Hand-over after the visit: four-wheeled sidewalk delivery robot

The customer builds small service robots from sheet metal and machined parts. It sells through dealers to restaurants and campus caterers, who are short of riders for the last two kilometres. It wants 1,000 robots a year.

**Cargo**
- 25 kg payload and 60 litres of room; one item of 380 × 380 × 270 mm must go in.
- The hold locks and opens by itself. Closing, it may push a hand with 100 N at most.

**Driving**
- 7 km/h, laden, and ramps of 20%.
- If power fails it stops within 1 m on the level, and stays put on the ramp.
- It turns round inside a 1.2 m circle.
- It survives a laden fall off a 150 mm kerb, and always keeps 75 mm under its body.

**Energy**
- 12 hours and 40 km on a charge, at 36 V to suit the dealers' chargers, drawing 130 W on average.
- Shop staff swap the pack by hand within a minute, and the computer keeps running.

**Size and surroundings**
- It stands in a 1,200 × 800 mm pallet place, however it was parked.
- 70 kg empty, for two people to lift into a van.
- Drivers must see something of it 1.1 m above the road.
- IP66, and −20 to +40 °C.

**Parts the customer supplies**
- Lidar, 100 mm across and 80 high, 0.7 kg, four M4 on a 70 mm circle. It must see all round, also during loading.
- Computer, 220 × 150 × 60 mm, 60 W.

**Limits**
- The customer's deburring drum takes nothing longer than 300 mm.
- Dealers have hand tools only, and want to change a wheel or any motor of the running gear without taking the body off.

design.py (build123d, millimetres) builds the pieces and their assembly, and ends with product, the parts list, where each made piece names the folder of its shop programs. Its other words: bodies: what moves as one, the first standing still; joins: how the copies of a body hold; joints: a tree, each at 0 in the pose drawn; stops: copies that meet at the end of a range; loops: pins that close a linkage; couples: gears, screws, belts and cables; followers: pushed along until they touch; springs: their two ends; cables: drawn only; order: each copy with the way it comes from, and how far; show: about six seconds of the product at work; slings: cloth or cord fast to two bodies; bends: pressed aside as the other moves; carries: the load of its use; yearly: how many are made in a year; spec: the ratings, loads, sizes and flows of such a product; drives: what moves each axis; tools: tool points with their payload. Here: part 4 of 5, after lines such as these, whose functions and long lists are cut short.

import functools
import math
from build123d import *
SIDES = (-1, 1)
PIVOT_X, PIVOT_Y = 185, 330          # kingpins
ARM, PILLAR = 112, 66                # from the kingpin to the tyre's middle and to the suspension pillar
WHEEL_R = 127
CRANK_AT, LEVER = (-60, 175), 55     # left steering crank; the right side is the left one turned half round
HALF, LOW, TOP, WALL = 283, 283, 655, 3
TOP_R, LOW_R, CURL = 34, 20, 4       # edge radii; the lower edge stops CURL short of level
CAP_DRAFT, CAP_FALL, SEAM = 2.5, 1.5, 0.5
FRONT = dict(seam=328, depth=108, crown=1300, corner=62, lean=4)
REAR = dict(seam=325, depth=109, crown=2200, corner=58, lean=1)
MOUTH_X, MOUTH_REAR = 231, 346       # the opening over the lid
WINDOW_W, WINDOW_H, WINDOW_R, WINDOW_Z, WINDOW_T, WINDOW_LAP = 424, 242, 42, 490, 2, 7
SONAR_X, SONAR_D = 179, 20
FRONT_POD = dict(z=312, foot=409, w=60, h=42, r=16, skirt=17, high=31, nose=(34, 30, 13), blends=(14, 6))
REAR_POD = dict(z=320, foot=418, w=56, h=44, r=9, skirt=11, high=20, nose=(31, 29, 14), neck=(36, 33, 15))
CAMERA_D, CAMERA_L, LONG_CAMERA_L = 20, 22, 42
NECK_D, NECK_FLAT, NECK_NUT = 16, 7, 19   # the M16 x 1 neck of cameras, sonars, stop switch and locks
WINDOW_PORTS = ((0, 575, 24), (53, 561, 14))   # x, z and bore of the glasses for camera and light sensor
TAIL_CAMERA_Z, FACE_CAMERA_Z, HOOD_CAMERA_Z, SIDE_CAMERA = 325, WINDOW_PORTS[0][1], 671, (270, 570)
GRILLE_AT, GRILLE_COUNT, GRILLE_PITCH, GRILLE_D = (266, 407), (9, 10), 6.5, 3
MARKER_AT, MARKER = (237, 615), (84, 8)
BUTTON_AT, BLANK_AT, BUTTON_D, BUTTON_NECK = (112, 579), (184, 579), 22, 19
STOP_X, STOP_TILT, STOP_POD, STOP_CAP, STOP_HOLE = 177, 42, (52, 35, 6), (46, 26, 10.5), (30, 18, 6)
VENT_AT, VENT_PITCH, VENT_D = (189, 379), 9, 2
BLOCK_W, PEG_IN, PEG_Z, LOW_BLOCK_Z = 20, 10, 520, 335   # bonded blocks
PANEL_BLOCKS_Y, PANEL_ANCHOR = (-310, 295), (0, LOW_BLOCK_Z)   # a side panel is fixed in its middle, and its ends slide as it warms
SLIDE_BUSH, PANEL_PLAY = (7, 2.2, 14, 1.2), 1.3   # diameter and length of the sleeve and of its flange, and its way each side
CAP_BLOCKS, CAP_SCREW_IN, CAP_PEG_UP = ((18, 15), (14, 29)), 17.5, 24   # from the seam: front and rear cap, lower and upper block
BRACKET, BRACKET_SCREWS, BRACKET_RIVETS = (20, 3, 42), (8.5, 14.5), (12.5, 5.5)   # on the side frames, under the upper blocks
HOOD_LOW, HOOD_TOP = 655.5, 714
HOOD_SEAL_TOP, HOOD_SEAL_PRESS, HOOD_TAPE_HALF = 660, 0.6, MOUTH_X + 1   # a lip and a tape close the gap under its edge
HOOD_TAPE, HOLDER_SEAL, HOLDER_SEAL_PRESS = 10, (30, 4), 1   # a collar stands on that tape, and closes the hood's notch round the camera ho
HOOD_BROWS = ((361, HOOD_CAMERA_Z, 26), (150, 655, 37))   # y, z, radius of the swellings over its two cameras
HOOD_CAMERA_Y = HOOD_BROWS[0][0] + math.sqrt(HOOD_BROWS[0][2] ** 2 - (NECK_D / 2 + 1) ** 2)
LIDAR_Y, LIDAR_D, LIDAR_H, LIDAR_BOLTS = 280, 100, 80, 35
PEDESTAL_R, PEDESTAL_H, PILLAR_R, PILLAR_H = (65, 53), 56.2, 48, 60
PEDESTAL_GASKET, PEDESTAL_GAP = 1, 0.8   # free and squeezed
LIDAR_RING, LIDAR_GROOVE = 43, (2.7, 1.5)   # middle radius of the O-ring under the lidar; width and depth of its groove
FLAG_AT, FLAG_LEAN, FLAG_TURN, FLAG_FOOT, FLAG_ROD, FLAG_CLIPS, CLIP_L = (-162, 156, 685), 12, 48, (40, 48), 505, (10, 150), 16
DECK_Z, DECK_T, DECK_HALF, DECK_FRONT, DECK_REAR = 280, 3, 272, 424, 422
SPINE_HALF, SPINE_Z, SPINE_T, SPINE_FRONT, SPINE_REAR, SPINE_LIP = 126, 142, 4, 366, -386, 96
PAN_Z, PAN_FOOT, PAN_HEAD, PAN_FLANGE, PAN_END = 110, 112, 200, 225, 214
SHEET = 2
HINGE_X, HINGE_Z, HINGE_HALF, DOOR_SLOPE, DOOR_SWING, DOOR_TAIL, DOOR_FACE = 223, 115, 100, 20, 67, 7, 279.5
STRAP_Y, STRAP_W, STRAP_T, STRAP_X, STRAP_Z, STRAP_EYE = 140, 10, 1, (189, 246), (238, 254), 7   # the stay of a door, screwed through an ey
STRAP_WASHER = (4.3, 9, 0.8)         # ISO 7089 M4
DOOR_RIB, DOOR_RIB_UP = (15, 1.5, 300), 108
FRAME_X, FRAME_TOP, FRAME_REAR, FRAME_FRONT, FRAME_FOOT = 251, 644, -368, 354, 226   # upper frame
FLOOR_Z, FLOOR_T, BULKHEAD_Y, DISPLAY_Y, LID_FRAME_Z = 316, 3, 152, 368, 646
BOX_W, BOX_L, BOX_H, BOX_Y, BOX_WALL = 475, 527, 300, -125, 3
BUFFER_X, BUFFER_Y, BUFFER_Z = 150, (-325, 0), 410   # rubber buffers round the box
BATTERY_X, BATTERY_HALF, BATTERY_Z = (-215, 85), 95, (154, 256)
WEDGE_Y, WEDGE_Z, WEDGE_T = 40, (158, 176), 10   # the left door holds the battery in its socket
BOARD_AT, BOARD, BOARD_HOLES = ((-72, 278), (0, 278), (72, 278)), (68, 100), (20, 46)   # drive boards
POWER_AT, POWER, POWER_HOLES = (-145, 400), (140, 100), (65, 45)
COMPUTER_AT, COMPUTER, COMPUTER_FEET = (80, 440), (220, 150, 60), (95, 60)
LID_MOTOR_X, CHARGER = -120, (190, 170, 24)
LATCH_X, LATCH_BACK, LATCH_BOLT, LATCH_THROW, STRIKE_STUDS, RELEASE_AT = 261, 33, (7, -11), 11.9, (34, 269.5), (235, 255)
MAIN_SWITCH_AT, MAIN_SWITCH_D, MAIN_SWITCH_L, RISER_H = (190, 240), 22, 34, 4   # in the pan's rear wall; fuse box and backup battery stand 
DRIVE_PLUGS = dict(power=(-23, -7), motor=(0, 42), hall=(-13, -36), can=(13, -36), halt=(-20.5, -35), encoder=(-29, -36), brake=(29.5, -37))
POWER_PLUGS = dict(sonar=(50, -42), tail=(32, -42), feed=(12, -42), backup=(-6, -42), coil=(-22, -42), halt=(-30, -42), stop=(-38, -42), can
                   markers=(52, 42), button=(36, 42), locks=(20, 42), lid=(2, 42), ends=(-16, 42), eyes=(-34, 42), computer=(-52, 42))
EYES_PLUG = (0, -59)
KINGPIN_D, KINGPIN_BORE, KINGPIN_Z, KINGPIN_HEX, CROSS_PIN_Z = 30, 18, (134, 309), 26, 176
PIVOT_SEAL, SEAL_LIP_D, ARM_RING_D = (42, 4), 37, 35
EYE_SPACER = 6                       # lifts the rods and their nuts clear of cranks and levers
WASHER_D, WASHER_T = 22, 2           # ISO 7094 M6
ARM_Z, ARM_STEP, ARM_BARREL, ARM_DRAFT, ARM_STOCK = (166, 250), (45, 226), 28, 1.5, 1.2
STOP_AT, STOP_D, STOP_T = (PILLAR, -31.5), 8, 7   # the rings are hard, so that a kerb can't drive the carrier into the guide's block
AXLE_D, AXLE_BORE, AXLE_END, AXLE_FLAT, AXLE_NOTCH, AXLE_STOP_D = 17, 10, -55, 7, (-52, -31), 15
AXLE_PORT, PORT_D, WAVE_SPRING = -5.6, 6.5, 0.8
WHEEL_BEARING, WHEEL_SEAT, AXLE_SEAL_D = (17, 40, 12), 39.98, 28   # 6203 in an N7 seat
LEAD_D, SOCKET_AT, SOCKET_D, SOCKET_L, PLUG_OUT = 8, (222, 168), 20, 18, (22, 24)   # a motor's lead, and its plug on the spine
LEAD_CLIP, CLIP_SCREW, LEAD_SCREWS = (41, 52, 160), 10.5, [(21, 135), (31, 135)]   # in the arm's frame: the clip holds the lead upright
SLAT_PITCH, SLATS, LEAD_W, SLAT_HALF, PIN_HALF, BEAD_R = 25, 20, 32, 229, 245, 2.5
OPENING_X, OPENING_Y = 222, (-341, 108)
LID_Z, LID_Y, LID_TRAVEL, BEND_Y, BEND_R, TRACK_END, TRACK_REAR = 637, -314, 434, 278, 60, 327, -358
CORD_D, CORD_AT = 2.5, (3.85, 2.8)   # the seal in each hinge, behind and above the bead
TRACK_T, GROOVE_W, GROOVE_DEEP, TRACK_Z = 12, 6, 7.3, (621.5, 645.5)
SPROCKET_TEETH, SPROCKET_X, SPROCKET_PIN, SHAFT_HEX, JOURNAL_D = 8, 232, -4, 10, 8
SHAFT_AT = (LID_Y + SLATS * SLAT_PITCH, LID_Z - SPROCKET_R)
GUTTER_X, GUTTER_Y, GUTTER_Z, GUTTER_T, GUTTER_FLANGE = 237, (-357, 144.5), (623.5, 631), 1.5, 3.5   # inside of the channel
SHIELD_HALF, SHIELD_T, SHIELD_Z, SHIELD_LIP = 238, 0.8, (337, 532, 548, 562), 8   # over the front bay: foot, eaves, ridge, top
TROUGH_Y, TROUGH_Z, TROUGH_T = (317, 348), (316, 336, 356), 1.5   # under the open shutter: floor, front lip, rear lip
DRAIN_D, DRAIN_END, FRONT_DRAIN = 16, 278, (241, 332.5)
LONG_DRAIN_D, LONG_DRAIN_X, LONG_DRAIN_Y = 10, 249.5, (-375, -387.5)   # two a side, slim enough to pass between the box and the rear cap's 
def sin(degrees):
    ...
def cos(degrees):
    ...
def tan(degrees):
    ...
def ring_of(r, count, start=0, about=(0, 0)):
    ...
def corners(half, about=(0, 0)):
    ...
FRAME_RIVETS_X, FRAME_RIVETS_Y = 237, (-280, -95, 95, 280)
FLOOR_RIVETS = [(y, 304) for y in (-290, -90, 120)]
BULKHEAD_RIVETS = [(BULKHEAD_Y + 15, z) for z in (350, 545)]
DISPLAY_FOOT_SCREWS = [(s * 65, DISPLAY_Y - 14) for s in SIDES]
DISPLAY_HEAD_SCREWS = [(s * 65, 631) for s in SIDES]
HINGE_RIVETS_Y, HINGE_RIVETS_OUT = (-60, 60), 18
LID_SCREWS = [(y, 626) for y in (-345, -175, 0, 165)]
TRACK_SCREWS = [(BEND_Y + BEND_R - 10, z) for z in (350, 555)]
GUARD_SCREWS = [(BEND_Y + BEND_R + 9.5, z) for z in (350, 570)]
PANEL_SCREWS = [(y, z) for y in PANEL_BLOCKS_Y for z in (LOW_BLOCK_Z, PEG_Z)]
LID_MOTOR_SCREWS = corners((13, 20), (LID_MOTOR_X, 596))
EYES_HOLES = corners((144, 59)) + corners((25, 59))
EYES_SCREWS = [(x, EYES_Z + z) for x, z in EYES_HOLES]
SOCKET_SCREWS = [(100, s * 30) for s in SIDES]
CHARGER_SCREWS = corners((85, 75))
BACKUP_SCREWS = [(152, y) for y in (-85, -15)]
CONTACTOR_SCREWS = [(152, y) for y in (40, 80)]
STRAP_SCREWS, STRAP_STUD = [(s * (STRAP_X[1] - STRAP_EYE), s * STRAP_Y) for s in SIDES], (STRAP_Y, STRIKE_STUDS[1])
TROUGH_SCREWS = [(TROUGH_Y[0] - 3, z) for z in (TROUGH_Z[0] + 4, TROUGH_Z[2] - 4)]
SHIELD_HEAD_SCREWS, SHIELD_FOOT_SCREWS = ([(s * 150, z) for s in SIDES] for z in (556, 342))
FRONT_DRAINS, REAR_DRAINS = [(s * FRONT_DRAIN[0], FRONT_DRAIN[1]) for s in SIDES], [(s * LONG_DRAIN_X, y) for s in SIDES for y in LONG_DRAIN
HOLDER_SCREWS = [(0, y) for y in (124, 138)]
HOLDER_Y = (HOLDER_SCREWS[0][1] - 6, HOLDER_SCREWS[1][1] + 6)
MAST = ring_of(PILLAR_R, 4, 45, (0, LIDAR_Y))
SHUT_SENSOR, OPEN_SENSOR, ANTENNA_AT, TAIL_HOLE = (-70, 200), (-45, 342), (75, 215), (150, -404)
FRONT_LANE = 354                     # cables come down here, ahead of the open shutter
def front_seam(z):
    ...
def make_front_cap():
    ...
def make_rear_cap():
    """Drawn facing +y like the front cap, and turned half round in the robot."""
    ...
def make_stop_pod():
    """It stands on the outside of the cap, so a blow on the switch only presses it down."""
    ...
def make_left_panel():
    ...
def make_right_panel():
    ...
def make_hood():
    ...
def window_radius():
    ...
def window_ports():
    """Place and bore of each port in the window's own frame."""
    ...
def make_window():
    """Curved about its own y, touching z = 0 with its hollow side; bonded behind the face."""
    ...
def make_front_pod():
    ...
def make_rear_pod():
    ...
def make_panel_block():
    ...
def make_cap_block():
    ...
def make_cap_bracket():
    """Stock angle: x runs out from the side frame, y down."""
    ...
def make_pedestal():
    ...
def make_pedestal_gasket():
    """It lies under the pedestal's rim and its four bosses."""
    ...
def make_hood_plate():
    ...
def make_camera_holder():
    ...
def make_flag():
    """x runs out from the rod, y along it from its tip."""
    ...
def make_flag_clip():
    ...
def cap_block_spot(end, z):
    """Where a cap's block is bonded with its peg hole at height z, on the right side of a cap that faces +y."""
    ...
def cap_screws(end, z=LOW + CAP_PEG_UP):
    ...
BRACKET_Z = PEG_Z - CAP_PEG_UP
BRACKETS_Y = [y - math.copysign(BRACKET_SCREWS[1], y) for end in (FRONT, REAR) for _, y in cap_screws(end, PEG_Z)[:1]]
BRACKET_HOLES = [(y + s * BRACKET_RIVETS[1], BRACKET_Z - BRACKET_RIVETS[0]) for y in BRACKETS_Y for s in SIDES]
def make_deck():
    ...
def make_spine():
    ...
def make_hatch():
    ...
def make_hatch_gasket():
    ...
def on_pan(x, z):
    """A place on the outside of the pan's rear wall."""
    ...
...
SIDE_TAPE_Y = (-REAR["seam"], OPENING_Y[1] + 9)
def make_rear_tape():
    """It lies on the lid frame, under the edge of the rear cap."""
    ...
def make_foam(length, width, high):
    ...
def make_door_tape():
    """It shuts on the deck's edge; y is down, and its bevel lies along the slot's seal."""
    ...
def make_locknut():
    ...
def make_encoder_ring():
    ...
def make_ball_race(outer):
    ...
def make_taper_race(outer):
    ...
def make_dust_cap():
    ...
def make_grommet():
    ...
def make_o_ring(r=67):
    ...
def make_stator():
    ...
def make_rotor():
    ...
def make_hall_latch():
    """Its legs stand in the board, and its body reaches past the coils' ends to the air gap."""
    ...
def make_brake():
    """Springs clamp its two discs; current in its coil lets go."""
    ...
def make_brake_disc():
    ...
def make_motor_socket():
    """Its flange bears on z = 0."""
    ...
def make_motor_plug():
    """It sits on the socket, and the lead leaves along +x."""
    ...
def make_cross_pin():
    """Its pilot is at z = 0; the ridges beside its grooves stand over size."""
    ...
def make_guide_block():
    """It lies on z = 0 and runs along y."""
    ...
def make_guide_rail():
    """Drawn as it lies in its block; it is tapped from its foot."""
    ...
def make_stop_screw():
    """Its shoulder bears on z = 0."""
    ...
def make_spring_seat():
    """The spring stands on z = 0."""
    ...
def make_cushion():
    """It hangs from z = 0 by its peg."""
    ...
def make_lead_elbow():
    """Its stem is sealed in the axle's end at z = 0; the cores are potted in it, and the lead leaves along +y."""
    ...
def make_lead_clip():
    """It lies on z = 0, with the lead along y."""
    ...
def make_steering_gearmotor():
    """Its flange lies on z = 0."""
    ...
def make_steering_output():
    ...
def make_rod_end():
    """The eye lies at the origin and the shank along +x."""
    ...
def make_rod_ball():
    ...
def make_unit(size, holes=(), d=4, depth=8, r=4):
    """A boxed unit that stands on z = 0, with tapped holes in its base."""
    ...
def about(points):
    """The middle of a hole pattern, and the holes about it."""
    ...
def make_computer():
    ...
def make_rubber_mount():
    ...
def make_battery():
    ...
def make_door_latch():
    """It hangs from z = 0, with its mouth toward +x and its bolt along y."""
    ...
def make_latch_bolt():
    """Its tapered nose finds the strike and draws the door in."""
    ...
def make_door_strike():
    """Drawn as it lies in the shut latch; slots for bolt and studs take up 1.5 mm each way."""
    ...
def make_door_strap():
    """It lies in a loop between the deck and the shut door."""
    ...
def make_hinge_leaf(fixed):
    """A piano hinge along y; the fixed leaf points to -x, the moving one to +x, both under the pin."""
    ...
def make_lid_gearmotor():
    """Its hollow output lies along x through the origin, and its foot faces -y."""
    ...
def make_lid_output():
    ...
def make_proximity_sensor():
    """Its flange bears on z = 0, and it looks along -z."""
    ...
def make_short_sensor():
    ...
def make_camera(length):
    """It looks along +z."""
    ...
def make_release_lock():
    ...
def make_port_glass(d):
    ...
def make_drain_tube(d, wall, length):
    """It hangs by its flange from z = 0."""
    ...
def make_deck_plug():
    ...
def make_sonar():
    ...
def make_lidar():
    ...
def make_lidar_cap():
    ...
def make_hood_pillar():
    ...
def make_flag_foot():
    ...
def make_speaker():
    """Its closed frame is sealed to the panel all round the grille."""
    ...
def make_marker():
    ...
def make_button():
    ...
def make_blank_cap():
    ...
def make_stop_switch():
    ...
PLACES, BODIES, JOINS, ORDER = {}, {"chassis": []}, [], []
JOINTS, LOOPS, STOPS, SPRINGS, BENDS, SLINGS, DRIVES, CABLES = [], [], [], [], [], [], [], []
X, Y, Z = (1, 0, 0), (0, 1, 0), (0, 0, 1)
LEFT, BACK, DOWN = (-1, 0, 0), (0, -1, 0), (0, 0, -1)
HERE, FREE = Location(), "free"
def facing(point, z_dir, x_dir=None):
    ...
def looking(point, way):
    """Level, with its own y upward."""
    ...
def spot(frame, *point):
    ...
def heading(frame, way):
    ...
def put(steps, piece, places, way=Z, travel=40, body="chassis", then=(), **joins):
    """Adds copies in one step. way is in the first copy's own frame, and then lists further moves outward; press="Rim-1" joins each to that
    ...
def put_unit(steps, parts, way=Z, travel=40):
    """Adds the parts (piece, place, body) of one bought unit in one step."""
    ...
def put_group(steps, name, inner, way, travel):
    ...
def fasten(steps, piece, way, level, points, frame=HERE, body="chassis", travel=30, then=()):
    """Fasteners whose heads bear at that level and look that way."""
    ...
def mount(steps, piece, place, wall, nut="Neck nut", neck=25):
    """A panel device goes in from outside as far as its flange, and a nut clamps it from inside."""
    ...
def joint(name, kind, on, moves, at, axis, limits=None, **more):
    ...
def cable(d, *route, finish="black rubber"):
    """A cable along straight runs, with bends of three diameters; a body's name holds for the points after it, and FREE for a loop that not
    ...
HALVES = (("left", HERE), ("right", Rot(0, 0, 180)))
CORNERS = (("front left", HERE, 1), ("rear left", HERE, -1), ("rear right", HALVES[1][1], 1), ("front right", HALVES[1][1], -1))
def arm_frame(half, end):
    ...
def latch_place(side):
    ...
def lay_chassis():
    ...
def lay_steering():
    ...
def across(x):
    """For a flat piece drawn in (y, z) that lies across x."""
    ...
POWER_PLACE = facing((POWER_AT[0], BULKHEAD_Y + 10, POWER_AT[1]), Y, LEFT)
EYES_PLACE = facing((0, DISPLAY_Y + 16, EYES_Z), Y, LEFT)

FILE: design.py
def lay_upper_frame():
    wall, face = [], BULKHEAD_Y + SHEET
    bulkhead = put(wall, "Bulkhead", HERE)
    put(wall, "Standoff", [facing((x, BULKHEAD_Y, z), Y) for x, z in corners(POWER_HOLES, POWER_AT)], DOWN, 15, press=bulkhead)
    put(wall, "Clinch nut", [facing((x, BULKHEAD_Y, z), BACK) for x, z in SHIELD_HEAD_SCREWS], Z, 10, press=bulkhead)
    put(wall, "Buffer", [facing((s * BUFFER_X, BULKHEAD_Y, BUFFER_Z), BACK) for s in SIDES], Z, 10, glue=bulkhead)
    put(wall, "Power board", POWER_PLACE)
    fasten(wall, "Screw M3x8", Z, 1.6, corners(POWER_HOLES), POWER_PLACE)
    box = []
    put(box, "Computer", facing((COMPUTER_AT[0], face + 10, COMPUTER_AT[1]), Y, LEFT))
    put(box, "Rubber mount", [facing((x, face, z), Y) for x, z in corners(COMPUTER_FEET, COMPUTER_AT)], DOWN, 15)
    put_group(wall, "computer", box, Y, 30)
    place = Pos(LID_MOTOR_X, *SHAFT_AT)
    by = put_unit(wall, [("Lid gearmotor", place, "chassis"), ("Lid output", place, "lid shaft")], Y)
    fasten(wall, "Screw M4x8", BACK, BULKHEAD_Y, LID_MOTOR_SCREWS + corners(COMPUTER_FEET, COMPUTER_AT))
    shaft = put(wall, "Lid shaft", facing((0, *SHAFT_AT), X, Z), Z, 420, "lid shaft")
    sprockets = [put(wall, "Sprocket", facing((s * SPROCKET_X, *SHAFT_AT), (s, 0, 0), Z), Z, 40, "lid shaft", press=shaft) for s in SIDES]
    put(wall, "Sprocket pin", [facing((x, SHAFT_AT[0] - 8, SHAFT_AT[1]), Y) for _, x in SHAFT_PINS], Z, 25, "lid shaft", press=shaft)
    joint("lid", "slide", "chassis", "lead rail", (0, LID_Y - LEAD_W / 2, LID_Z), Y, (0, LID_TRAVEL))
    joint("lid shaft", "hinge", "chassis", "lid shaft", (0, *SHAFT_AT), LEFT)
    DRIVES.append({"joint": "lid", "by": by, "rated": 60, "peak": 85, "speed": 130})

    curtain, before = [], "lead rail"
    holder = put(curtain, "Lead rail", Pos(0, LID_Y - LEAD_W, LID_Z), body=before)
    for k in range(SLATS):
        at, name = (0, LID_Y + k * SLAT_PITCH, LID_Z), f"slat {k + 1}"
        put(curtain, "Slat seal", facing((-SLAT_HALF, at[1] - CORD_AT[0], LID_Z + CORD_AT[1]), X), Y, 10, before, glue=holder)
        holder = put(curtain, "Slat", Pos(*at), X, 500, name)
        joint(name, "hinge", before, name, at, LEFT, (-1, 27))
        before = name

    frame = []
    put(frame, "Cargo floor", HERE)
    put_group(frame, "bulkhead", wall, Z, 40)
    gutter = put(frame, "Gutter", HERE)
    put_group(frame, "shutter", curtain, Z, 30)
    tray = []
    trough = put(tray, "Trough", HERE)
    put(tray, "Clinch nut", [facing((x, TROUGH_Y[0], z), BACK) for x, z in SHIELD_FOOT_SCREWS], Z, 10, press=trough)
    put(tray, "Short drain", [Pos(*p, TROUGH_Z[0] + TROUGH_T) for p in FRONT_DRAINS], Z, 50, glue=trough)
    put_group(frame, "trough", tray, Y, 40)
    for s, hand in zip(SIDES, ("Left", "Right")):
        side, out = [], (s, 0, 0)
        sheet = put(side, hand + " frame", HERE)
        put(side, "Clinch nut", Pos(*STRAP_SCREWS[s > 0], LOW + SHEET), Z, 10, press=sheet)
        put(side, "Cap bracket", [facing((s * (FRAME_X + SHEET), y, BRACKET_Z), (0, s, 0), out) for y in BRACKETS_Y], X, 10)
        fasten(side, "Rivet 4x5", out, s * (FRAME_X + SHEET + BRACKET[1]), BRACKET_HOLES)
        put(side, "Buffer", [facing((s * FRAME_X, y, BUFFER_Z), (-s, 0, 0)) for y in BUFFER_Y], Z, 10, glue=sheet)
        put(side, hand + " track", HERE, (-s, 0, 0), 20)
        put(side, "Track guard", across(s * (FRAME_X - TRACK_T / 2)), (0, 0, -s), 20)
        fasten(side, "Screw M4x12", out, s * (FRAME_X + SHEET), TRACK_SCREWS + GUARD_SCREWS)
        put_group(frame, hand.lower() + " side", side, out, 50)
        fasten(frame, "Rivet 4x5", out, s * (FRAME_X + SHEET), FLOOR_RIVETS)
        fasten(frame, "Rivet 4x4", out, s * (FRAME_X + SHEET), BULKHEAD_RIVETS)
        fasten(frame, "Screw M4x12", out, s * (FRAME_X + SHEET), TROUGH_SCREWS)
    put_group(ORDER, "upper frame", frame, Z, 60)
    fasten(ORDER, "Rivet 4x5", DOWN, DECK_Z, [(s * FRAME_RIVETS_X, y) for s in SIDES for y in FRAME_RIVETS_Y])
    put(ORDER, "Long drain", [Pos(*p, GUTTER_Z[0]) for p in REAR_DRAINS], Z, 360, glue=gutter)

    roof, top = [], LID_FRAME_Z + SHEET
    ring = put(roof, "Lid frame", HERE)
    put(roof, "Clinch nut", [facing((x, DISPLAY_Y - SHEET, z), BACK) for x, z in DISPLAY_HEAD_SCREWS], Z, 10, press=ring)
    put(roof, "Lid seal", Pos(0, 0, LID_FRAME_Z), DOWN, 10, glue=ring)
    put(roof, "Rear tape", Pos(0, 0, top), glue=ring)
    put(roof, "Side tape", [Pos(s * (MOUTH_X + 6), sum(SIDE_TAPE_Y) / 2, top) for s in SIDES], glue=ring)
    put(roof, "Hood tape", Pos(0, OPENING_Y[1] + 5, top), glue=ring)
    arch = put(roof, "Camera holder", HERE)
    fasten(roof, "Screw M4x8", DOWN, LID_FRAME_Z, HOLDER_SCREWS)
    put(roof, "Holder seal", HERE, glue=arch)
    mount(roof, "Long camera", looking((0, HOLDER_Y[0], HOOD_CAMERA_Z), BACK), HOLDER_Y[1] - HOLDER_Y[0])
    put(roof, "Shut sensor", Pos(*SHUT_SENSOR, LID_FRAME_Z), DOWN)
    put(roof, "Sensor nut", Pos(*SHUT_SENSOR, top))
    put(roof, "Antenna", Pos(*ANTENNA_AT, top), glue=ring)
    put_group(ORDER, "lid frame", roof, Z, 40)
    for s in SIDES:
        fasten(ORDER, "Screw M4x12", (s, 0, 0), s * (FRAME_X + 2 * SHEET), LID_SCREWS)
    return sprockets


def stop_place():
    """On the rear cap's upper edge, with x along it and z out of it."""
    lean, inset = REAR["lean"], REAR["crown"] - TOP_R
    swing = math.degrees(math.asin(STOP_X / inset))
    ahead = REAR["depth"] - REAR["crown"] + inset * cos(swing)
    up = TOP - TOP_R - LOW
    up -= ahead * sin(lean) + (ahead - up * sin(lean)) * tan(CAP_FALL)
    axis = Pos(0, REAR["seam"], LOW) * Rot(lean, 0, 0) * Pos(0, REAR["depth"] - REAR["crown"], up) * Rot(0, 0, swing) * Pos(0, inset, 0)
    return Rot(0, 0, 180) * axis * Rot(STOP_TILT - 90, 0, 0) * Pos(0, 0, TOP_R)


FACE_CAMERA_Y = DISPLAY_Y - 4 + LONG_CAMERA_L
TAIL_CAMERA = Rot(0, 0, 180) * Pos(0, REAR["seam"], LOW) * Rot(REAR["lean"], 0, 0) * looking((0, REAR["depth"], TAIL_CAMERA_Z - LOW - REAR["depth"] * sin(REAR["lean"])), Y)


def lay_side_panels():
    face = HALF - WALL
    for s, hand in zip(SIDES, ("Left", "Right")):
        steps, out, inward = [], (s, 0, 0), (-s, 0, 0)
        panel = put(steps, hand + " panel", HERE)
        put(steps, "Panel block", [facing((s * face, y, z), Y, inward) for y, z in PANEL_SCREWS + [PANEL_ANCHOR]], X, 10, glue=panel)
        put(steps, hand + " seam seal", HERE, Y, 10, glue=panel)
        put(steps, "Rear seam seal", Pos(0, -REAR["seam"]) * Rot(0, 0, 90 - 90 * s), (0, -s, 0), 10, glue=panel)
        put(steps, "Slot seal", Rot(0, 0, 90 - 90 * s), LEFT, 20, glue=panel)
        mount(steps, "Camera", looking((s * HALF, *SIDE_CAMERA), out), WALL)
        put(steps, "Speaker", facing((s * face, *GRILLE_AT), out), DOWN, 10, glue=panel)
        put(steps, "Marker lamp", facing((s * HALF, *MARKER_AT), out), DOWN, 10, glue=panel)
        if s < 0:
            mount(steps, "Lid button", facing((s * HALF, *BUTTON_AT), out), WALL, "Button nut")
            mount(steps, "Blank cap", facing((s * HALF, *BLANK_AT), out), WALL, "Button nut")
        put_group(ORDER, hand.lower() + " panel", steps, out, 80)
        fasten(ORDER, "Screw M5x10", inward, s * FRAME_X, [PANEL_ANCHOR], then=[(0, 0, 40)])
        for y in PANEL_BLOCKS_Y:
            spots, way_in = [p for p in PANEL_SCREWS if p[0] == y], [(0, 0, 40), (0, y / 2, 0)]
            fasten(ORDER, "Slide bush", inward, s * (FRAME_X + SHEET), spots, then=way_in)
            fasten(ORDER, "Screw M5x12", inward, s * (FRAME_X + SHEET - SLIDE_BUSH[1] - SLIDE_BUSH[3]), spots, then=way_in)

def lay_shell():
    steps, head, axis = [], [], Pos(0, LIDAR_Y, HOOD_TOP + PEDESTAL_GAP)
    hood = put(steps, "Hood", HERE)
    put(steps, "Hood seal", HERE, DOWN, 15, glue=hood)
    inside = HOOD_BROWS[0][0] + math.sqrt((HOOD_BROWS[0][2] - WALL) ** 2 - (NECK_NUT / 2 / cos(30)) ** 2)   # where the nut's corners bear
    mount(steps, "Camera", looking((0, HOOD_CAMERA_Y, HOOD_CAMERA_Z), Y), HOOD_CAMERA_Y - inside)
    pedestal = put(head, "Pedestal", axis)
    put(head, "Pedestal gasket", axis * Pos(0, 0, -PEDESTAL_GASKET), DOWN, 10, glue=pedestal)
    put(head, "Lidar O-ring", axis * Pos(0, 0, PEDESTAL_H - 1), Z, 20)
    put_unit(head, [(piece, axis * Pos(0, 0, PEDESTAL_H), "chassis") for piece in ("Lidar", "Lidar cap")])
    fasten(head, "Screw M4x12", DOWN, PEDESTAL_H - 6, ring_of(LIDAR_BOLTS, 4), axis)
    put_group(steps, "lidar", head, Z, 20)
    put(steps, "Hood plate", Pos(0, LIDAR_Y, LID_FRAME_Z + SHEET + PILLAR_H), DOWN, 70)
    put(steps, "Hood pillar", [Pos(*p, LID_FRAME_Z + SHEET) for p in MAST], DOWN, 30)
    foot = put(steps, "Flag foot", Pos(*FLAG_AT))
    put(steps, "Wide washer", Pos(*FLAG_AT) * Pos(0, 0, -WALL - WASHER_T), DOWN, 30)
    put(steps, "Flag nut", Pos(*FLAG_AT) * facing((0, 0, -WALL - WASHER_T), DOWN), Z, 30)
    put_group(ORDER, "hood", steps, Z, 60)
    fasten(ORDER, "Screw M6x10", DOWN, LID_FRAME_Z, MAST, travel=45, then=[(0, 200, 0)])
    put(ORDER, "Drip shield", HERE, Y, 220)
    for y, screws in zip(SHIELD_Y, (SHIELD_HEAD_SCREWS, SHIELD_FOOT_SCREWS)):
        fasten(ORDER, "Screw M4x8", Y, y + SHIELD_T / 2, screws, travel=220)

    steps = []
    display = put(steps, "Display panel", HERE)
    put(steps, "Long standoff", [facing((x, DISPLAY_Y, z), Y) for x, z in EYES_SCREWS], DOWN, 20, press=display)
    put(steps, "Eye board", EYES_PLACE)
    fasten(steps, "Screw M3x8", Z, 1.6, EYES_HOLES, EYES_PLACE)
    lens = []
    put(lens, "Long camera", looking((0, FACE_CAMERA_Y, FACE_CAMERA_Z), Y))
    put(lens, "Neck nut", facing((0, DISPLAY_Y + SHEET, FACE_CAMERA_Z), Y), DOWN, 15)
    put_group(steps, "face camera", lens, Y, 20)
    put(steps, "Neck nut", facing((0, DISPLAY_Y, FACE_CAMERA_Z), BACK), Z, 15)
    sensor = facing((OPEN_SENSOR[0], DISPLAY_Y + SHEET, OPEN_SENSOR[1]), Y)
    put(steps, "Open sensor", sensor)
    put(steps, "Sensor nut", sensor * Pos(0, 0, -SHEET - 4), DOWN)
    put_group(ORDER, "display", steps, Y, 80)
    for x, y in DISPLAY_FOOT_SCREWS:
        fasten(ORDER, "Screw M4x8", Z, LOW + SHEET, [(x, y)], travel=40, then=[(x / 2, 0, 0), (0, 100, 0)])
    fasten(ORDER, "Screw M4x8", Y, DISPLAY_Y + SHEET, DISPLAY_HEAD_SCREWS)

    floor = Pos(0, BOX_Y, FLOOR_Z + FLOOR_T)
    steps = []
    box = put(steps, "Cargo box", floor, rests="Cargo floor-1")
    put(steps, "Divider", floor * Pos(0, 0, BOX_WALL), Z, 310, rests=box)
    put_group(ORDER, "box", steps, BACK, 600)
    outlet = floor * Pos(*BOX_OUTLET, BOX_WALL)
    drain = put(ORDER, "Box drain", outlet, Z, 60, press=box)
    put(ORDER, "Stopper", outlet * Pos(0, 0, 0.8), Z, 15, press=drain)

    for name, end, pod, turn in (("Front", FRONT, FRONT_POD, HERE), ("Rear", REAR, REAR_POD, Rot(0, 0, 180))):
        steps = []
        cap = put(steps, name + " cap", turn)
        for s in SIDES:
            for z in (LOW + CAP_PEG_UP, PEG_Z):
                x, y = cap_block_spot(end, z)
                place = turn * facing((s * x, y, z), (-sin(CAP_DRAFT), s * cos(CAP_DRAFT), 0), (-s * cos(CAP_DRAFT), -sin(CAP_DRAFT), 0))
                block = put(steps, "Cap block", place, X, 10, glue=cap)
                if z == PEG_Z:
                    put(steps, "Cap peg" if end is FRONT else "Long peg", place * facing((PEG_IN, 0, 0), (0, 0, -s)), Z, 20, press=block)
            place = turn * facing((s * SONAR_X, pod["foot"], pod["z"]), Y, LEFT)
            put(steps, name + " pod", place, glue=cap)
            mount(steps, "Sonar", place * Pos(0, 0, pod["high"]), 2)
        if end is FRONT:
            lean = Pos(0, FRONT["seam"], LOW) * Rot(FRONT["lean"], 0, 0)
            up = (WINDOW_Z - LOW - (FRONT["depth"] - WALL - 8) * sin(FRONT["lean"])) / cos(FRONT["lean"])
            pane = lean * facing((0, FRONT["depth"] - WALL - WINDOW_T, up), Y, LEFT)
            window, r = put(steps, "Window", pane, DOWN, 20, glue=cap), window_radius()
            for ((x, y), _), piece in zip(window_ports(), ("Camera glass", "Sensor glass")):
                put(steps, piece, pane * Pos(0, y, -r) * Rot(0, math.degrees(math.asin(x / (r + WINDOW_T / 2))), 0) * Pos(0, 0, r + WINDOW_T), Z, 10, glue=window)
        else:
            mount(steps, "Camera", TAIL_CAMERA, WALL)
            switch = []
            seat = put(switch, "Stop pod", stop_place())
            mount(switch, "Stop switch", stop_place() * Pos(0, 0, STOP_POD[2]), 2.5)
            put_group(steps, "stop switch", switch, heading(stop_place(), Z), 25)
            JOINS.append([seat, cap, "glue"])
            under = TOP - WALL - (VENT_AT[1] - REAR["seam"]) * tan(CAP_FALL)
            put(steps, "Vent membrane", turn * Pos(*VENT_AT, under) * Rot(180 - CAP_FALL, 0, 0), Z, 10, glue=cap)
            crown = turn * Pos(0, REAR["seam"], LOW) * Rot(REAR["lean"], 0, 0) * Pos(0, REAR["depth"] - REAR["crown"], BUFFER_Z - LOW)
            for s in SIDES:
                swing = Rot(0, 0, s * math.degrees(BUFFER_X / REAR["crown"]))
                put(steps, "Long buffer", crown * swing * facing((0, REAR["crown"] - WALL, 0), BACK), Z, 10, glue=cap)
        put_group(ORDER, name.lower() + " cap", steps, heading(turn, Y), 140)
        fasten(ORDER, "Screw M5x12", DOWN, DECK_Z, cap_screws(end))
        fasten(ORDER, "Screw M5x12", DOWN, BRACKET_Z - BRACKET[1], cap_screws(end, PEG_Z), travel=230)
        put(ORDER, "Deck plug", [Pos(*p, DECK_Z) for p in cap_screws(end, PEG_Z)], DOWN, 10, snap="Deck-1")

    mast = Pos(*FLAG_AT) * Pos(0, 0, FLAG_FOOT[0]) * Rot(0, -FLAG_LEAN, 0) * Pos(0, 0, FLAG_FOOT[1] - 20)
    rod = put(ORDER, "Flag rod", mast, glue=foot)
    tip = mast * Pos(0, 0, FLAG_ROD) * Rot(0, 0, 180 + FLAG_TURN)
    clips = put(ORDER, "Flag clip", [tip * Pos(0, 0, -down) for down in FLAG_CLIPS], Z, 170, glue=rod)
    flag = put(ORDER, "Flag", tip * Rot(90, 0, 0), X, 20, glue=clips[0])
    JOINS.append([flag, clips[1], "glue"])


def lay_doors():
    put(ORDER, "Battery", HERE, LEFT, 330, "battery")
    for side, turn, s in (("left", Rot(0, 0, 180), -1), ("right", HERE, 1)):
        door, steps, pin = side + " door", [], turn * Pos(HINGE_X, 0, HINGE_Z)
        sheet = put(steps, "Door", turn, body=door)
        put_unit(steps, [("Hinge leaf", pin, "chassis"), ("Hinge flap", pin * Rot(0, DOOR_SLOPE - 90, 0), door)], LEFT, 20)
        fasten(steps, "Rivet 4x3.5", Z, SHEET, [(y, HINGE_RIVETS_OUT) for y in HINGE_RIVETS_Y], turn * Location(DOOR_PLANE), door)
        put(steps, "Door gasket", turn * Location(DOOR_PLANE), DOWN, 10, door, glue=sheet)
        put(steps, "Door rib", turn * Location(DOOR_PLANE) * facing((0, DOOR_RIB_UP, 0), LEFT), Y, 10, door, glue=sheet)
        studs = [(a * STRIKE_STUDS[0], STRIKE_STUDS[1]) for a in SIDES]
        put(steps, "Stud", [turn * facing((DOOR_FACE, *p), LEFT) for p in studs + [STRAP_STUD]], DOWN, 15, door, press=sheet)
        strap = put(steps, "Door strap", turn, LEFT, 20, glue=sheet)
        eye = turn * facing((DOOR_FACE - SHEET - STRAP_T, *STRAP_STUD), LEFT)
        put(steps, "Washer M4", eye, Z, 12, door)
        put(steps, "Nut M4", eye * Pos(0, 0, STRAP_WASHER[2]), Z, 12, door)
        strike = put(steps, "Door strike", latch_place(s), LEFT, 15, door)
        put(steps, "Nut M4", [turn * facing((DOOR_FACE - SHEET - 1.9, *p), LEFT) for p in studs], Z, 15, door)
        strip = put(steps, "Door strip", turn * across(DOOR_FACE), Z, 10, door, glue=sheet)
        put(steps, "Door tape", turn * facing((DOOR_FACE, 0, DECK_Z + 4.2), LEFT), Z, 10, door, glue=strip)
        put(steps, "Door pad", [turn * facing((DOOR_FACE, a * 193, DECK_Z - 14), LEFT) for a in SIDES], Z, 10, door, glue=strip)
        if side == "left":
            put(steps, "Battery wedge", [turn * facing((0, a * WEDGE_Y, 0), BACK) for a in SIDES], LEFT, 10, door, glue=sheet)
        case, bolt = (f"{piece}-{1 + (s > 0)}" for piece in ("Door latch", "Latch bolt"))
        JOINS.append([strap, "Deck-1", "glue"])
        SLINGS.append([strap, "chassis", door])
        put_group(ORDER, door, steps, heading(turn, X), 60)
        ORDER[-1]["aside"] = {bolt: [0, -s * LATCH_THROW, 0]}
        fasten(ORDER, "Rivet 4x3.5", DOWN, PAN_Z, [(HINGE_X - HINGE_RIVETS_OUT, y) for y in HINGE_RIVETS_Y], turn)
        for piece, under in (("Washer M4", STRAP_T), ("Screw M4x12", STRAP_T + STRAP_WASHER[2])):
            fasten(ORDER, piece, DOWN, DECK_Z - under, [STRAP_SCREWS[s > 0]], travel=20, then=[(-s * 60, -s * 90, 0), (0, 0, 180)])
        joint(door, "hinge", "chassis", door, spot(pin, 0, 0, 0), heading(turn, Y), (0, DOOR_SWING), holds_by=[strike, bolt], after={side + " latch": LATCH_THROW})
        STOPS.append({"joint": door, "at": 0, "between": [strike, case]})
    joint("battery", "slide", "chassis", "battery", (BATTERY_X[1] - 100, 0, BATTERY_Z[0] + 4), LEFT, (0, 320), comes_out=True, after={"left latch": LATCH_THROW, "left door": DOOR_SWING})
    STOPS.append({"joint": "battery", "at": 0, "between": ["Battery-1", "Battery socket-1"]})


def lay_cables():
    board = SPINE_Z + 20
    plug = lambda name, k, dy=0: (BOARD_AT[k][0] + DRIVE_PLUGS[name][0], BOARD_AT[k][1] + DRIVE_PLUGS[name][1] + dy)
    port = BULKHEAD_Y + SHEET + 10 + COMPUTER[2]

    def to_power(name, y, dx=0):
        """The last two points of a cable that goes square into that plug of the power board."""
        x, face, z = spot(POWER_PLACE, POWER_PLUGS[name][0] - dx, POWER_PLUGS[name][1], 8)
        return (x, y, z), (x, face, z)

    def under(name, y, z, dx=0):
        x = to_power(name, y, dx)[0][0]
        return (x, y, z), *to_power(name, y, dx)

    # Motors: clip and plug both hold the lead upright, so that its 200 mm stand as an arch, which takes up steering and suspension
    (y, z), (out, reach), (clip_x, clip_y, clip_z), arch = SOCKET_AT, PLUG_OUT, LEAD_CLIP, 222
    for name, half, end in CORNERS:
        k, foot = arm_frame(half, end), (-SPINE_HALF - out, end * y)
        cable(LEAD_D, name + " carrier", spot(k, ARM + AXLE_PORT - 2, 0, WHEEL_R), spot(k, clip_x, 0, WHEEL_R))
        cable(LEAD_D, name + " carrier", *[spot(k, clip_x, end * v, level) for v, level in ((0, WHEEL_R), (clip_y, WHEEL_R), (clip_y, clip_z + 6))],
              FREE, spot(k, clip_x, end * clip_y, arch), spot(half, *foot, arch), "chassis", spot(half, *foot, z + reach))
        lane, (x, to) = half * Rot(0, 0, 90 - 90 * end), plug("motor", 1 - end)
        cable(LEAD_D, *[spot(lane, *p) for p in ((end * (SOCKET_L - SPINE_HALF), y, z), (x, y, z), (x, y + 26, 205), (x, to, 205), (x, to, board))])
    for _, half in HALVES:
        cable(7, *[spot(half, *p) for p in ((CRANK_AT[0] + 28.5, CRANK_AT[1], 175), (0, CRANK_AT[1], 175), (0, CRANK_AT[1], 218), (*plug("motor", 1), 218), (*plug("motor", 1), board))])
        for k in range(3):   # branches of the motor leads
            for name in ("hall", "brake"):
                cable(2.5, *[spot(half, *p) for p in ((*plug("motor", k, -3), board), (*plug("motor", k, -3), 194), (*plug(name, k), 194), (*plug(name, k), board - 4))])
        for k in (0, 1):   # CAN and the stop line from board to board
            for name, level in (("can", 180), ("halt", 186)):
                cable(3, *[spot(half, *p) for p in ((*plug(name, k, 2), board - 4), (*plug(name, k, 2), level), (plug(name, k)[0] + 36, 222, level), (*plug(name, k + 1, -2), level), (*plug(name, k + 1, -2), board - 4))])
    # Battery, fuse box, main switch and power board
    fuses, backup = (PAN_Z + SHEET + RISER_H + high for high in (60, 50))
    pole = lambda x, y: spot(on_pan(*MAIN_SWITCH_AT), x, y, -MAIN_SWITCH_L)
    for x, y, colour in ((166, -26, "red rubber"), (152, -14, "black rubber")):
        cable(8.5, (115, y, 203), (x, y, 203), (x, 42, 203), (x, 42, fuses), finish=colour)
    for s, start in ((1, 84), (-1, 72)):   # each drive board has its own fused lead
        for k, (x, y) in enumerate(sorted(((s * x, s * y) for x, y in (plug("power", n) for n in range(3))), reverse=True)):
            fuse, level = 146 + 9 * k, 222 + 8 * k
            cable(7, *dict.fromkeys([(fuse, start, fuses), (fuse, start, level), (95, start, level), (95, y, level), (x, y, level), (x, y, board)]), finish="red rubber")
    cable(4, (170, 58, fuses), (170, 58, 252), (186, -110, 252), pole(-4, -4), finish="red rubber")
    cable(4, pole(-4, 4), (186, -120, 262), (170, -110, 292), (170, 232, 292), (170, 232, 325), *under("feed", 232, 325), finish="red rubber")
    cable(3, (160, 58, fuses), (160, 58, 292), (160, 222, 292), (160, 222, 322), *under("coil", 222, 322))
    cable(4, (165, -50, backup), (165, -50, 235), (194, -110, 246), pole(4, -4), finish="red rubber")
    cable(4, pole(4, 4), (194, -120, 262), (200, -110, 292), (200, 238, 292), (200, 238, 332), *under("backup", 238, 332), finish="red rubber")
    cable(5, (CHARGER[0] / 2, 50, 124), (127, 50, 124), finish="red rubber")
    x = COMPUTER_AT[0] - COMPUTER[0] / 2
    cable(5, *to_power("computer", 200)[::-1], (x, 200, to_power("computer", 200)[0][2]), finish="red rubber")
    cable(3, *to_power("can", 190)[::-1], (-60, 190, to_power("can", 190)[0][2]), (-60, 190, 380), (x, 190, 380))
    x, y = plug("can", 2, 2)
    cable(3, (x, port, 372), (x, y, 372), (x, y, board - 4))
    cable(3, (*plug("can", 0, -2), board - 4), (*plug("can", 0, -2), 180), (-105, 228, 180), (-105, 228, 266), (-105, -y, 266), (-x, -y, 266), (-x, -y, board - 4))
    x, y = plug("halt", 2, 2)
    cable(3, *to_power("halt", y)[::-1], (x, y, to_power("halt", y)[0][2]), (x, y, board - 4))
    cable(3, (*plug("halt", 0, -2), board - 4), (*plug("halt", 0, -2), 190), (-100, 214, 190), (-100, 214, 262), (-100, -y, 262), (-x, -y, 262), (-x, -y, board - 4))
    for s, (_, half) in zip(SIDES, HALVES):
        way = ((-218, 246, 290), (-80, 246, 290), (-80, 246, 205), (*plug("encoder", 1), 205), (*plug("encoder", 1), board - 4))
        cable(3, (s * 218, PIVOT_Y - 12, 290), *[spot(half, *p) for p in way])
    # Lid drive, door latches, and the Bowden cables of their key releases
    gap, z = (SHIELD_HALF + FRAME_X) / 2, SHAFT_AT[1] - 19   # cables pass the drip shield beside its lips
    cable(4, (LID_MOTOR_X - 18, 255, z), (-gap, 255, z), (-gap, 255, 490), *under("lid", 255, 490))
    cable(2.5, (LATCH_BACK - LATCH_X, 0, 270), (-205, 0, 270), (-205, 0, 296), (-205, 275, 296), (-205, 275, 460), *under("locks", 275, 460))
    cable(2.5, (LATCH_X - LATCH_BACK, 0, 270), (190, 0, 270), (190, 0, 300), (190, 282, 300), (190, 282, 468), *under("locks", 282, 468, 3))
    for _, half in HALVES:
        lock = [spot(on_pan(*RELEASE_AT), 0, 0, -deep) for deep in (20, 30)]
        cable(4, *[spot(half, *p) for p in (*lock, (RELEASE_AT[0], -90, 269), (LATCH_X - 5, -50, 269), (LATCH_X - 5, -26, 269))])
    # Down in front of the shutter and back under its trough: lidar, cameras, antenna, eyes and end sensors
    drop = lambda x, z, top: [(x, FRONT_LANE, z), (x, FRONT_LANE, 300), (x, 262, 300), (x, 262, top)]
    ahead = lambda x, z: drop(x, z, 385) + [(x, port, 385)]
    cable(5, (0, LIDAR_Y, HOOD_TOP + PEDESTAL_GAP + PEDESTAL_H), (0, LIDAR_Y, 690), (14, 310, 690), *ahead(14, 690))
    cable(3, (0, HOOD_CAMERA_Y - CAMERA_L, HOOD_CAMERA_Z), (0, FRONT_LANE, HOOD_CAMERA_Z), (0, FRONT_LANE, 625), *ahead(7, 600))
    cable(3, (0, FACE_CAMERA_Y - LONG_CAMERA_L, FACE_CAMERA_Z), *ahead(0, FACE_CAMERA_Z))
    cable(3, (0, HOLDER_Y[0] + LONG_CAMERA_L, HOOD_CAMERA_Z), (0, 200, HOOD_CAMERA_Z), (-8, 230, HOOD_CAMERA_Z), *ahead(-8, HOOD_CAMERA_Z))
    cable(3, (ANTENNA_AT[0] - 25, ANTENNA_AT[1], 658), (22, ANTENNA_AT[1], 658), *ahead(22, 658))
    cable(2.5, (*SHUT_SENSOR, LID_FRAME_Z + 22), (*SHUT_SENSOR, 680), (-16, SHUT_SENSOR[1], 680), *drop(-16, 680, 484), *under("ends", 262, 484, -3))
    x, z = OPEN_SENSOR
    cable(2.5, (x, DISPLAY_Y + 6, z), (x, 384, z), (-115, 384, z), (-115, FRONT_LANE, 328), *drop(-23, 328, 476), *under("ends", 262, 476))
    x, y, z = spot(EYES_PLACE, *EYES_PLUG, 5)
    cable(4, (x, y, z - 5), (x, y, 410), (110, y, 380), (130, y, 350), (110, FRONT_LANE, 328), *drop(32, 328, 498), *under("eyes", 252, 498))
    x, z, _ = WINDOW_PORTS[1]
    cable(2.5, (x, 410.5, z), (x, 399, z), (100, 390, z + 9), (165, 378, z + 9), (165, FRONT_LANE, z + 9), *ahead(27, z + 9))
    # Sides
    for s, x in ((-1, 42), (1, 175)):
        y, z = SIDE_CAMERA
        cable(3, (s * (HALF - CAMERA_L), y, z), (s * gap, y, z), (s * gap, y, 505), (x, y, 505), (x, y, 385), (x, port, 385))
        wall = COMPUTER_AT[0] + s * COMPUTER[0] / 2
        cable(2.5, (s * (HALF - WALL - 21), *GRILLE_AT), (wall + s * 20, *GRILLE_AT), (wall + s * 20, 200, GRILLE_AT[1]), (wall, 200, GRILLE_AT[1]))
        y, z = MARKER_AT[0] - 10 * (s < 0), MARKER_AT[1]
        cable(2.5, (s * (HALF - 12), y, z), (s * 262, y, z), (s * 262, y, 512), *under("markers", y, 512, 2 * s))
    cable(2.5, (17 - HALF, BUTTON_AT[0], BUTTON_AT[1] - BUTTON_NECK / 2), (17 - HALF, BUTTON_AT[0], 475), (17 - HALF, 215, 475), *under("button", 215, 475))
    # Sonars, each pair on one bus
    for end, pod in ((1, FRONT_POD), (-1, REAR_POD)):
        back, y, z = end * (pod["foot"] + pod["high"] - 20), end * 402, pod["z"]
        cable(2.5, (SONAR_X, back, z), (SONAR_X, y, z), (SONAR_X, y, 350), (4 - SONAR_X, y, 350), (4 - SONAR_X, y, z), (4 - SONAR_X, back, z))
    back = FRONT_POD["foot"] + FRONT_POD["high"] - 20
    cable(2.5, (-SONAR_X - 3, back, 315), (-SONAR_X - 3, 402, 315), (-SONAR_X - 3, 402, 335), (-225, 367, 335), (-225, 357, 312), (-225, 290, 312), (-225, 290, 336), *under("sonar", 290, 336, 2))
    # Tail; the leads of the rear cap have loops, so it can be drawn back and unplugged
    back, loop = 20 - REAR_POD["foot"] - REAR_POD["high"], 470
    cable(2.5, (-SONAR_X - 3, back, 320), (-SONAR_X - 3, -402, 320), (-SONAR_X - 3, -402, loop), (-226, -402, loop), (-226, -402, 298), (-226, 205, 298), (-226, 205, 334), *under("sonar", 205, 334, -2))
    start = spot(TAIL_CAMERA, 0, 0, -CAMERA_L)
    cable(3, start, *[(x, -395, z) for x, z in ((0, start[2]), (0, loop), (100, loop), (100, 325), (226, 325), (226, 298))], (226, 185, 298), (226, 185, 380), (COMPUTER_AT[0] + COMPUTER[0] / 2, 185, 380))
    cable(2.5, (122, 3 - DECK_REAR, 274), (135, 3 - DECK_REAR, 274), (*TAIL_HOLE, 274), (*TAIL_HOLE, 293), (234, TAIL_HOLE[1], 293), (234, 255, 293), (234, 255, 342), *under("tail", 255, 342))
    x, y, z = spot(stop_place(), -NECK_D / 2, 0, STOP_POD[2] - 16)
    cable(3, (x, y, z), (200, y, z), (200, -402, 600), (200, -402, 365), (240, -402, 365), (240, -402, 300), (240, 250, 300), (240, 250, 338), *under("stop", 250, 338))


lay_chassis()
lay_steering()
SPROCKETS = lay_upper_frame()
lay_side_panels()
lay_doors()
lay_shell()
lay_cables()


def copies(piece, shape):
    return [place * shape for place in PLACES[piece]]


if __name__ == "__main__":
    assembly = Compound(children=[
        *copies("Front cap", make_front_cap()),  # Front cap
        *copies("Rear cap", make_rear_cap()),  # Rear cap
        *copies("Left panel", make_left_panel()),  # Left panel
        *copies("Right panel", make_right_panel()),  # Right panel
        *copies("Hood", make_hood()),  # Hood
        *copies("Window", make_window()),  # Window
        *copies("Front pod", make_front_pod()),  # Front pod
        *copies("Rear pod", make_rear_pod()),  # Rear pod
        *copies("Stop pod", make_stop_pod()),  # Stop pod
        *copies("Panel block", make_panel_block()),  # Panel block
        *copies("Cap block", make_cap_block()),  # Cap block
        *copies("Cap bracket", make_cap_bracket()),  # Cap bracket
        *copies("Pedestal", make_pedestal()),  # Pedestal
        *copies("Pedestal gasket", make_pedestal_gasket()),  # Pedestal gasket
        *copies("Hood plate", make_hood_plate()),  # Hood plate
        *copies("Camera holder", make_camera_holder()),  # Camera holder
        *copies("Flag", make_flag()),  # Flag
        *copies("Flag clip", make_flag_clip()),  # Flag clip
        *copies("Deck", make_deck()),  # Deck
        *copies("Spine", make_spine()),  # Spine
        *copies("Hatch", make_hatch()),  # Hatch
        *copies("Hatch gasket", make_hatch_gasket()),  # Hatch gasket
        *copies("Pan", make_pan()),  # Pan
        *copies("Door", make_door()),  # Door
        *copies("Door rib", make_door_rib()),  # Door rib
        *copies("Door sill", make_door_sill()),  # Door sill
        *copies("Door gasket", make_door_gasket()),  # Door gasket
        *copies("Door strip", make_door_strip()),  # Door strip
        *copies("Battery wedge", make_battery_wedge()),  # Battery wedge
        *copies("Nose cover", make_nose_cover()),  # Nose cover
        *copies("Front rail", make_front_rail()),  # Front rail
        *copies("Rear rail", make_rear_rail()),  # Rear rail
        *copies("Left frame", make_left_frame()),  # Left frame
        *copies("Right frame", make_right_frame()),  # Right frame
        *copies("Cargo floor", make_cargo_floor()),  # Cargo floor
        *copies("Floor post", make_floor_post()),  # Floor post
        *copies("Bulkhead", make_bulkhead()),  # Bulkhead
        *copies("Lid frame", make_lid_frame()),  # Lid frame
        *copies("Display panel", make_display_panel()),  # Display panel
        *copies("Cargo box", make_cargo_box()),  # Cargo box
        *copies("Divider", make_divider()),  # Divider
        *copies("Pivot housing", make_pivot_housing()),  # Pivot housing
        *copies("Wall plate", make_wall_plate()),  # Wall plate
        *copies("Kingpin", make_kingpin()),  # Kingpin
        *copies("Kingpin spacer", make_kingpin_spacer()),  # Kingpin spacer
        *copies("Lever", make_lever()),  # Lever
        *copies("Crank", make_crank()),  # Crank
        *copies("Crank stop", make_crank_stop()),  # Crank stop
        *copies("Short rod", make_short_rod()),  # Short rod
        *copies("Long rod", make_long_rod()),  # Long rod
        *copies("Arm", make_arm()),  # Arm
        *copies("Carrier", make_carrier()),  # Carrier
        *copies("Clamp plate", make_clamp_plate()),  # Clamp plate
        *copies("Lead bracket", make_lead_bracket()),  # Lead bracket
        *copies("Spring", make_spring()),  # Spring
        *copies("Pillar cover", make_pillar_cover()),  # Pillar cover
        *copies("Tyre", make_tyre()),  # Tyre
        *copies("Rim", make_rim()),  # Rim
        *copies("Side cover", make_side_cover()),  # Side cover
        *copies("Hub cap", make_hub_cap()),  # Hub cap
        *copies("Axle", make_axle()),  # Axle
        *copies("Stator hub", make_stator_hub()),  # Stator hub
        *copies("Slat", make_slat()),  # Slat
        *copies("Lead rail", make_lead_rail()),  # Lead rail
        *copies("Left track", make_left_track()),  # Left track
        *copies("Right track", make_right_track()),  # Right track
        *copies("Track guard", make_track_guard()),  # Track guard
        *copies("Gutter", make_gutter()),  # Gutter
        *copies("Drip shield", make_drip_shield()),  # Drip shield
        *copies("Trough", make_trough()),  # Trough
        *copies("Sprocket", make_sprocket()),  # Sprocket
        *copies("Lid shaft", make_lid_shaft()),  # Lid shaft
        *copies("Hall board", make_hall_board()),  # Hall board
        *copies("Drive board", make_drive_board()),  # Drive board
        *copies("Power board", make_power_board()),  # Power board
        *copies("Eye board", make_eye_board()),  # Eye board
        *copies("Screw M3x8", make_screw("ISO7380", 3, 8)),  # Screw M3x8
        *copies("Screw M4x8", make_screw("ISO7380", 4, 8)),  # Screw M4x8
        *copies("Screw M4x12", make_screw("ISO7380", 4, 12)),  # Screw M4x12
        *copies("Screw M5x10", make_screw("ISO7380", 5, 10)),  # Screw M5x10
        *copies("Screw M5x12", make_screw("ISO7380", 5, 12)),  # Screw M5x12
        *copies("Screw M5x20", make_screw("ISO4762", 5, 20)),  # Screw M5x20
        *copies("Button M5x20", make_screw("ISO7380", 5, 20)),  # Button M5x20
        *copies("Bolt M4x16", make_screw("ISO4762", 4, 16)),  # Bolt M4x16
        *copies("Screw M6x10", make_screw("ISO7380", 6, 10)),  # Screw M6x10
        *copies("Screw M8x22", make_screw("ISO7380", 8, 22)),  # Screw M8x22
        *copies("Bolt M8x20", make_screw("ISO4762", 8, 20)),  # Bolt M8x20
        *copies("Nose screw", make_tapping_screw()),  # Nose screw
        *copies("Rivet 4x3.5", make_rivet(3.5)),  # Rivet 4x3.5
        *copies("Rivet 4x4", make_rivet(4)),  # Rivet 4x4
        *copies("Rivet 4x5", make_rivet(5)),  # Rivet 4x5
        *copies("Rivet 4x7", make_rivet(7)),  # Rivet 4x7

        *copies("Standoff", make_ring(3, 4.2, 10)),  # Standoff
        *copies("Long standoff", make_ring(3, 4.2, 16)),  # Long standoff
        *copies("Housing dowel", make_ring(0, 6, 14)),  # Housing dowel
        *copies("Cross pin", make_cross_pin()),  # Cross pin
        *copies("Cap peg", make_ring(0, 4, 30)),  # Cap peg
        *copies("Long peg", make_ring(0, 4, 45)),  # Long peg
        *copies("Stud", make_ring(0, 4, 10)),  # Stud
        *copies("Nut M4", make_nut(4, 7, 3.2)),  # Nut M4
        *copies("Washer M4", make_ring(*STRAP_WASHER)),  # Washer M4
        *copies("Thin nut", make_nut(8, 13, 4)),  # Thin nut
        *copies("Sensor nut", make_nut(8, 13, 4)),  # Sensor nut
        *copies("Neck nut", make_nut(NECK_D, NECK_NUT, 3)),  # Neck nut
        *copies("Button nut", make_nut(BUTTON_NECK, 22, 3)),  # Button nut
        *copies("Socket nut", make_nut(SOCKET_D, 24, 4)),  # Socket nut
        *copies("Flag nut", make_insert_nut()),  # Flag nut
        *copies("Clinch nut", make_clinch_nut()),  # Clinch nut
        *copies("Stator pin", make_ring(2.4, 4, 6)),  # Stator pin
        *copies("Sprocket pin", make_ring(1.8, 3, 16)),  # Sprocket pin
        *copies("Wheel bearing inner", make_ball_race(False)),  # Wheel bearing inner
        *copies("Wheel bearing outer", make_ball_race(True)),  # Wheel bearing outer
        *copies("Wave spring", make_ring(AXLE_D + 0.2, 23, WAVE_SPRING)),  # Wave spring
        *copies("Cover O-ring", make_o_ring()),  # Cover O-ring
        *copies("Lidar O-ring", make_o_ring(LIDAR_RING)),  # Lidar O-ring
        *copies("Wide washer", make_ring(6.6, WASHER_D, WASHER_T)),  # Wide washer
        *copies("Locknut", make_locknut()),  # Locknut
        *copies("Pivot bearing cone", make_taper_race(False)),  # Pivot bearing cone
        *copies("Pivot bearing cup", make_taper_race(True)),  # Pivot bearing cup
        *copies("Arm seal", make_ring(ARM_RING_D - 0.02, PIVOT_SEAL[0] + 0.2, PIVOT_SEAL[1])),  # Arm seal
        *copies("Arm ring", make_ring(KINGPIN_D + 0.02, ARM_RING_D, ARM_Z[0] - jaw_steps(-1)[0][1])),  # Arm ring
        *copies("Kingpin cap", make_dust_cap()),  # Kingpin cap
        *copies("Axle seal", make_ring(AXLE_D - 0.02, AXLE_SEAL_D + 0.2, 5)),  # Axle seal
        *copies("Lead elbow", make_lead_elbow()),  # Lead elbow
        *copies("Lead clip", make_lead_clip()),  # Lead clip
        *copies("Lead sleeve", make_ring(5.2, PORT_D, 8.5)),  # Lead sleeve
        *copies("Grommet", make_grommet()),  # Grommet
        *copies("Deck plug", make_deck_plug()),  # Deck plug
        *copies("Short drain", make_drain_tube(DRAIN_D, 1, TROUGH_Z[0] + TROUGH_T - DRAIN_END)),  # Short drain
        *copies("Long drain", make_drain_tube(LONG_DRAIN_D, 0.5, GUTTER_Z[0] - DRAIN_END)),  # Long drain
        *copies("Box drain", make_drain_tube(DRAIN_D, 1, FLOOR_Z + FLOOR_T + BOX_WALL - DRAIN_END)),  # Box drain
        *copies("Stopper", make_stopper()),  # Stopper
        *copies("Slat seal", make_ring(0, CORD_D, 2 * SLAT_HALF)),  # Slat seal
        *copies("Vent membrane", make_foam(28, 8, 0.3)),  # Vent membrane
        *copies("Guide block", make_guide_block()),  # Guide block
        *copies("Guide rail", make_guide_rail()),  # Guide rail
        *copies("Stop screw", make_stop_screw()),  # Stop screw
        *copies("Spring seat", make_spring_seat()),  # Spring seat
        *copies("Cushion", make_cushion()),  # Cushion
        *copies("Rubber stop", make_ring(STOP_D - 0.2, 15, STOP_T)),  # Rubber stop
        *copies("Buffer", make_ring(0, 20, 13)),  # Buffer
        *copies("Long buffer", make_ring(0, 20, 35)),  # Long buffer
        *copies("Lid seal", make_lid_seal()),  # Lid seal
        *copies("Left seam seal", make_seam_seal(-1, front_seam)),  # Left seam seal
        *copies("Right seam seal", make_seam_seal(1, front_seam)),  # Right seam seal
        *copies("Rear seam seal", make_seam_seal(1, lambda z: 0)),  # Rear seam seal
        *copies("Hood seal", make_hood_seal()),  # Hood seal
        *copies("Slot seal", make_slot_seal()),  # Slot seal
        *copies("Slide bush", make_slide_bush()),  # Slide bush
        *copies("Hatch rim", make_hatch_rim()),  # Hatch rim
        *copies("Drain valve", make_drain_valve()),  # Drain valve
        *copies("Riser", make_ring(4.3, 16, RISER_H)),  # Riser
        *copies("Rear tape", make_rear_tape()),  # Rear tape
        *copies("Side tape", make_foam(10, SIDE_TAPE_Y[1] - SIDE_TAPE_Y[0], 5.5)),  # Side tape
        *copies("Hood tape", make_foam(2 * HOOD_TAPE_HALF, HOOD_TAPE, HOOD_TAPE)),  # Hood tape
        *copies("Holder seal", make_holder_seal()),  # Holder seal
        *copies("Door tape", make_door_tape()),  # Door tape
        *copies("Door pad", make_foam(20, 28, 10)),  # Door pad
        *copies("Corner plug", make_foam(15, 15, 15)),  # Corner plug
        *copies("Stator", make_stator()),  # Stator
        *copies("Rotor", make_rotor()),  # Rotor
        *copies("Hall latch", make_hall_latch()),  # Hall latch
        *copies("Brake", make_brake()),  # Brake
        *copies("Brake disc", make_brake_disc()),  # Brake disc
        *copies("Motor socket", make_motor_socket()),  # Motor socket
        *copies("Motor plug", make_motor_plug()),  # Motor plug
        *copies("Steering gearmotor", make_steering_gearmotor()),  # Steering gearmotor
        *copies("Steering output", make_steering_output()),  # Steering output
        *copies("Rod end", make_rod_end()),  # Rod end
        *copies("Rod end ball", make_rod_ball()),  # Rod end ball
        *copies("Eye spacer", make_ring(8.1, 13, EYE_SPACER)),  # Eye spacer
        *copies("Encoder ring", make_encoder_ring()),  # Encoder ring
        *copies("Encoder head", make_unit((23, 24, 27), [(8, s * 7) for s in SIDES], 3, 7, 2)),  # Encoder head
        *copies("Lid gearmotor", make_lid_gearmotor()),  # Lid gearmotor
        *copies("Lid output", make_lid_output()),  # Lid output
        *copies("Shut sensor", make_short_sensor()),  # Shut sensor
        *copies("Open sensor", make_proximity_sensor()),  # Open sensor
        *copies("Battery", make_battery()),  # Battery
        *copies("Battery socket", make_unit((30, 80, 64), about(SOCKET_SCREWS)[1], 5)),  # Battery socket
        *copies("Backup battery", make_unit((50, 100, 50), about(BACKUP_SCREWS)[1])),  # Backup battery
        *copies("Contactor", make_unit((50, 60, 60), about(CONTACTOR_SCREWS)[1])),  # Contactor
        *copies("Charging receiver", make_unit(CHARGER, CHARGER_SCREWS, r=8)),  # Charging receiver
        *copies("Computer", make_computer()),  # Computer
        *copies("Rubber mount", make_rubber_mount()),  # Rubber mount
        *copies("Antenna", make_ring(0, 50, 16)),  # Antenna
        *copies("Lidar", make_lidar()),  # Lidar
        *copies("Lidar cap", make_lidar_cap()),  # Lidar cap
        *copies("Hood pillar", make_hood_pillar()),  # Hood pillar
        *copies("Camera", make_camera(CAMERA_L)),  # Camera
        *copies("Long camera", make_camera(LONG_CAMERA_L)),  # Long camera
        *copies("Camera glass", make_port_glass(WINDOW_PORTS[0][2])),  # Camera glass
        *copies("Sensor glass", make_port_glass(WINDOW_PORTS[1][2])),  # Sensor glass
        *copies("Sonar", make_sonar()),  # Sonar
        *copies("Speaker", make_speaker()),  # Speaker
        *copies("Marker lamp", make_marker()),  # Marker lamp
        *copies("Tail lamp", make_unit((244, 8, 9), r=3)),  # Tail lamp
        *copies("Lid button", make_button()),  # Lid button
        *copies("Blank cap", make_blank_cap()),  # Blank cap
        *copies("Stop switch", make_stop_switch()),  # Stop switch
        *copies("Main switch", make_main_switch()),  # Main switch
        *copies("Switch nut", make_nut(MAIN_SWITCH_D, 25, 3)),  # Switch nut
        *copies("Flag foot", make_flag_foot()),  # Flag foot
        *copies("Flag rod", make_ring(0, 6, FLAG_ROD)),  # Flag rod
        *copies("Hinge leaf", make_hinge_leaf(True)),  # Hinge leaf
        *copies("Hinge flap", make_hinge_leaf(False)),  # Hinge flap
        *copies("Door latch", make_door_latch()),  # Door latch
        *copies("Latch bolt", make_latch_bolt()),  # Latch bolt
        *copies("Door strike", make_door_strike()),  # Door strike
        *copies("Release lock", make_release_lock()),  # Release lock
        *copies("Door strap", make_door_strap()),  # Door strap
    ])


def made(folder, material, finish, **more):
    return {"folder": folder, "material": material, "finish": finish, **more}
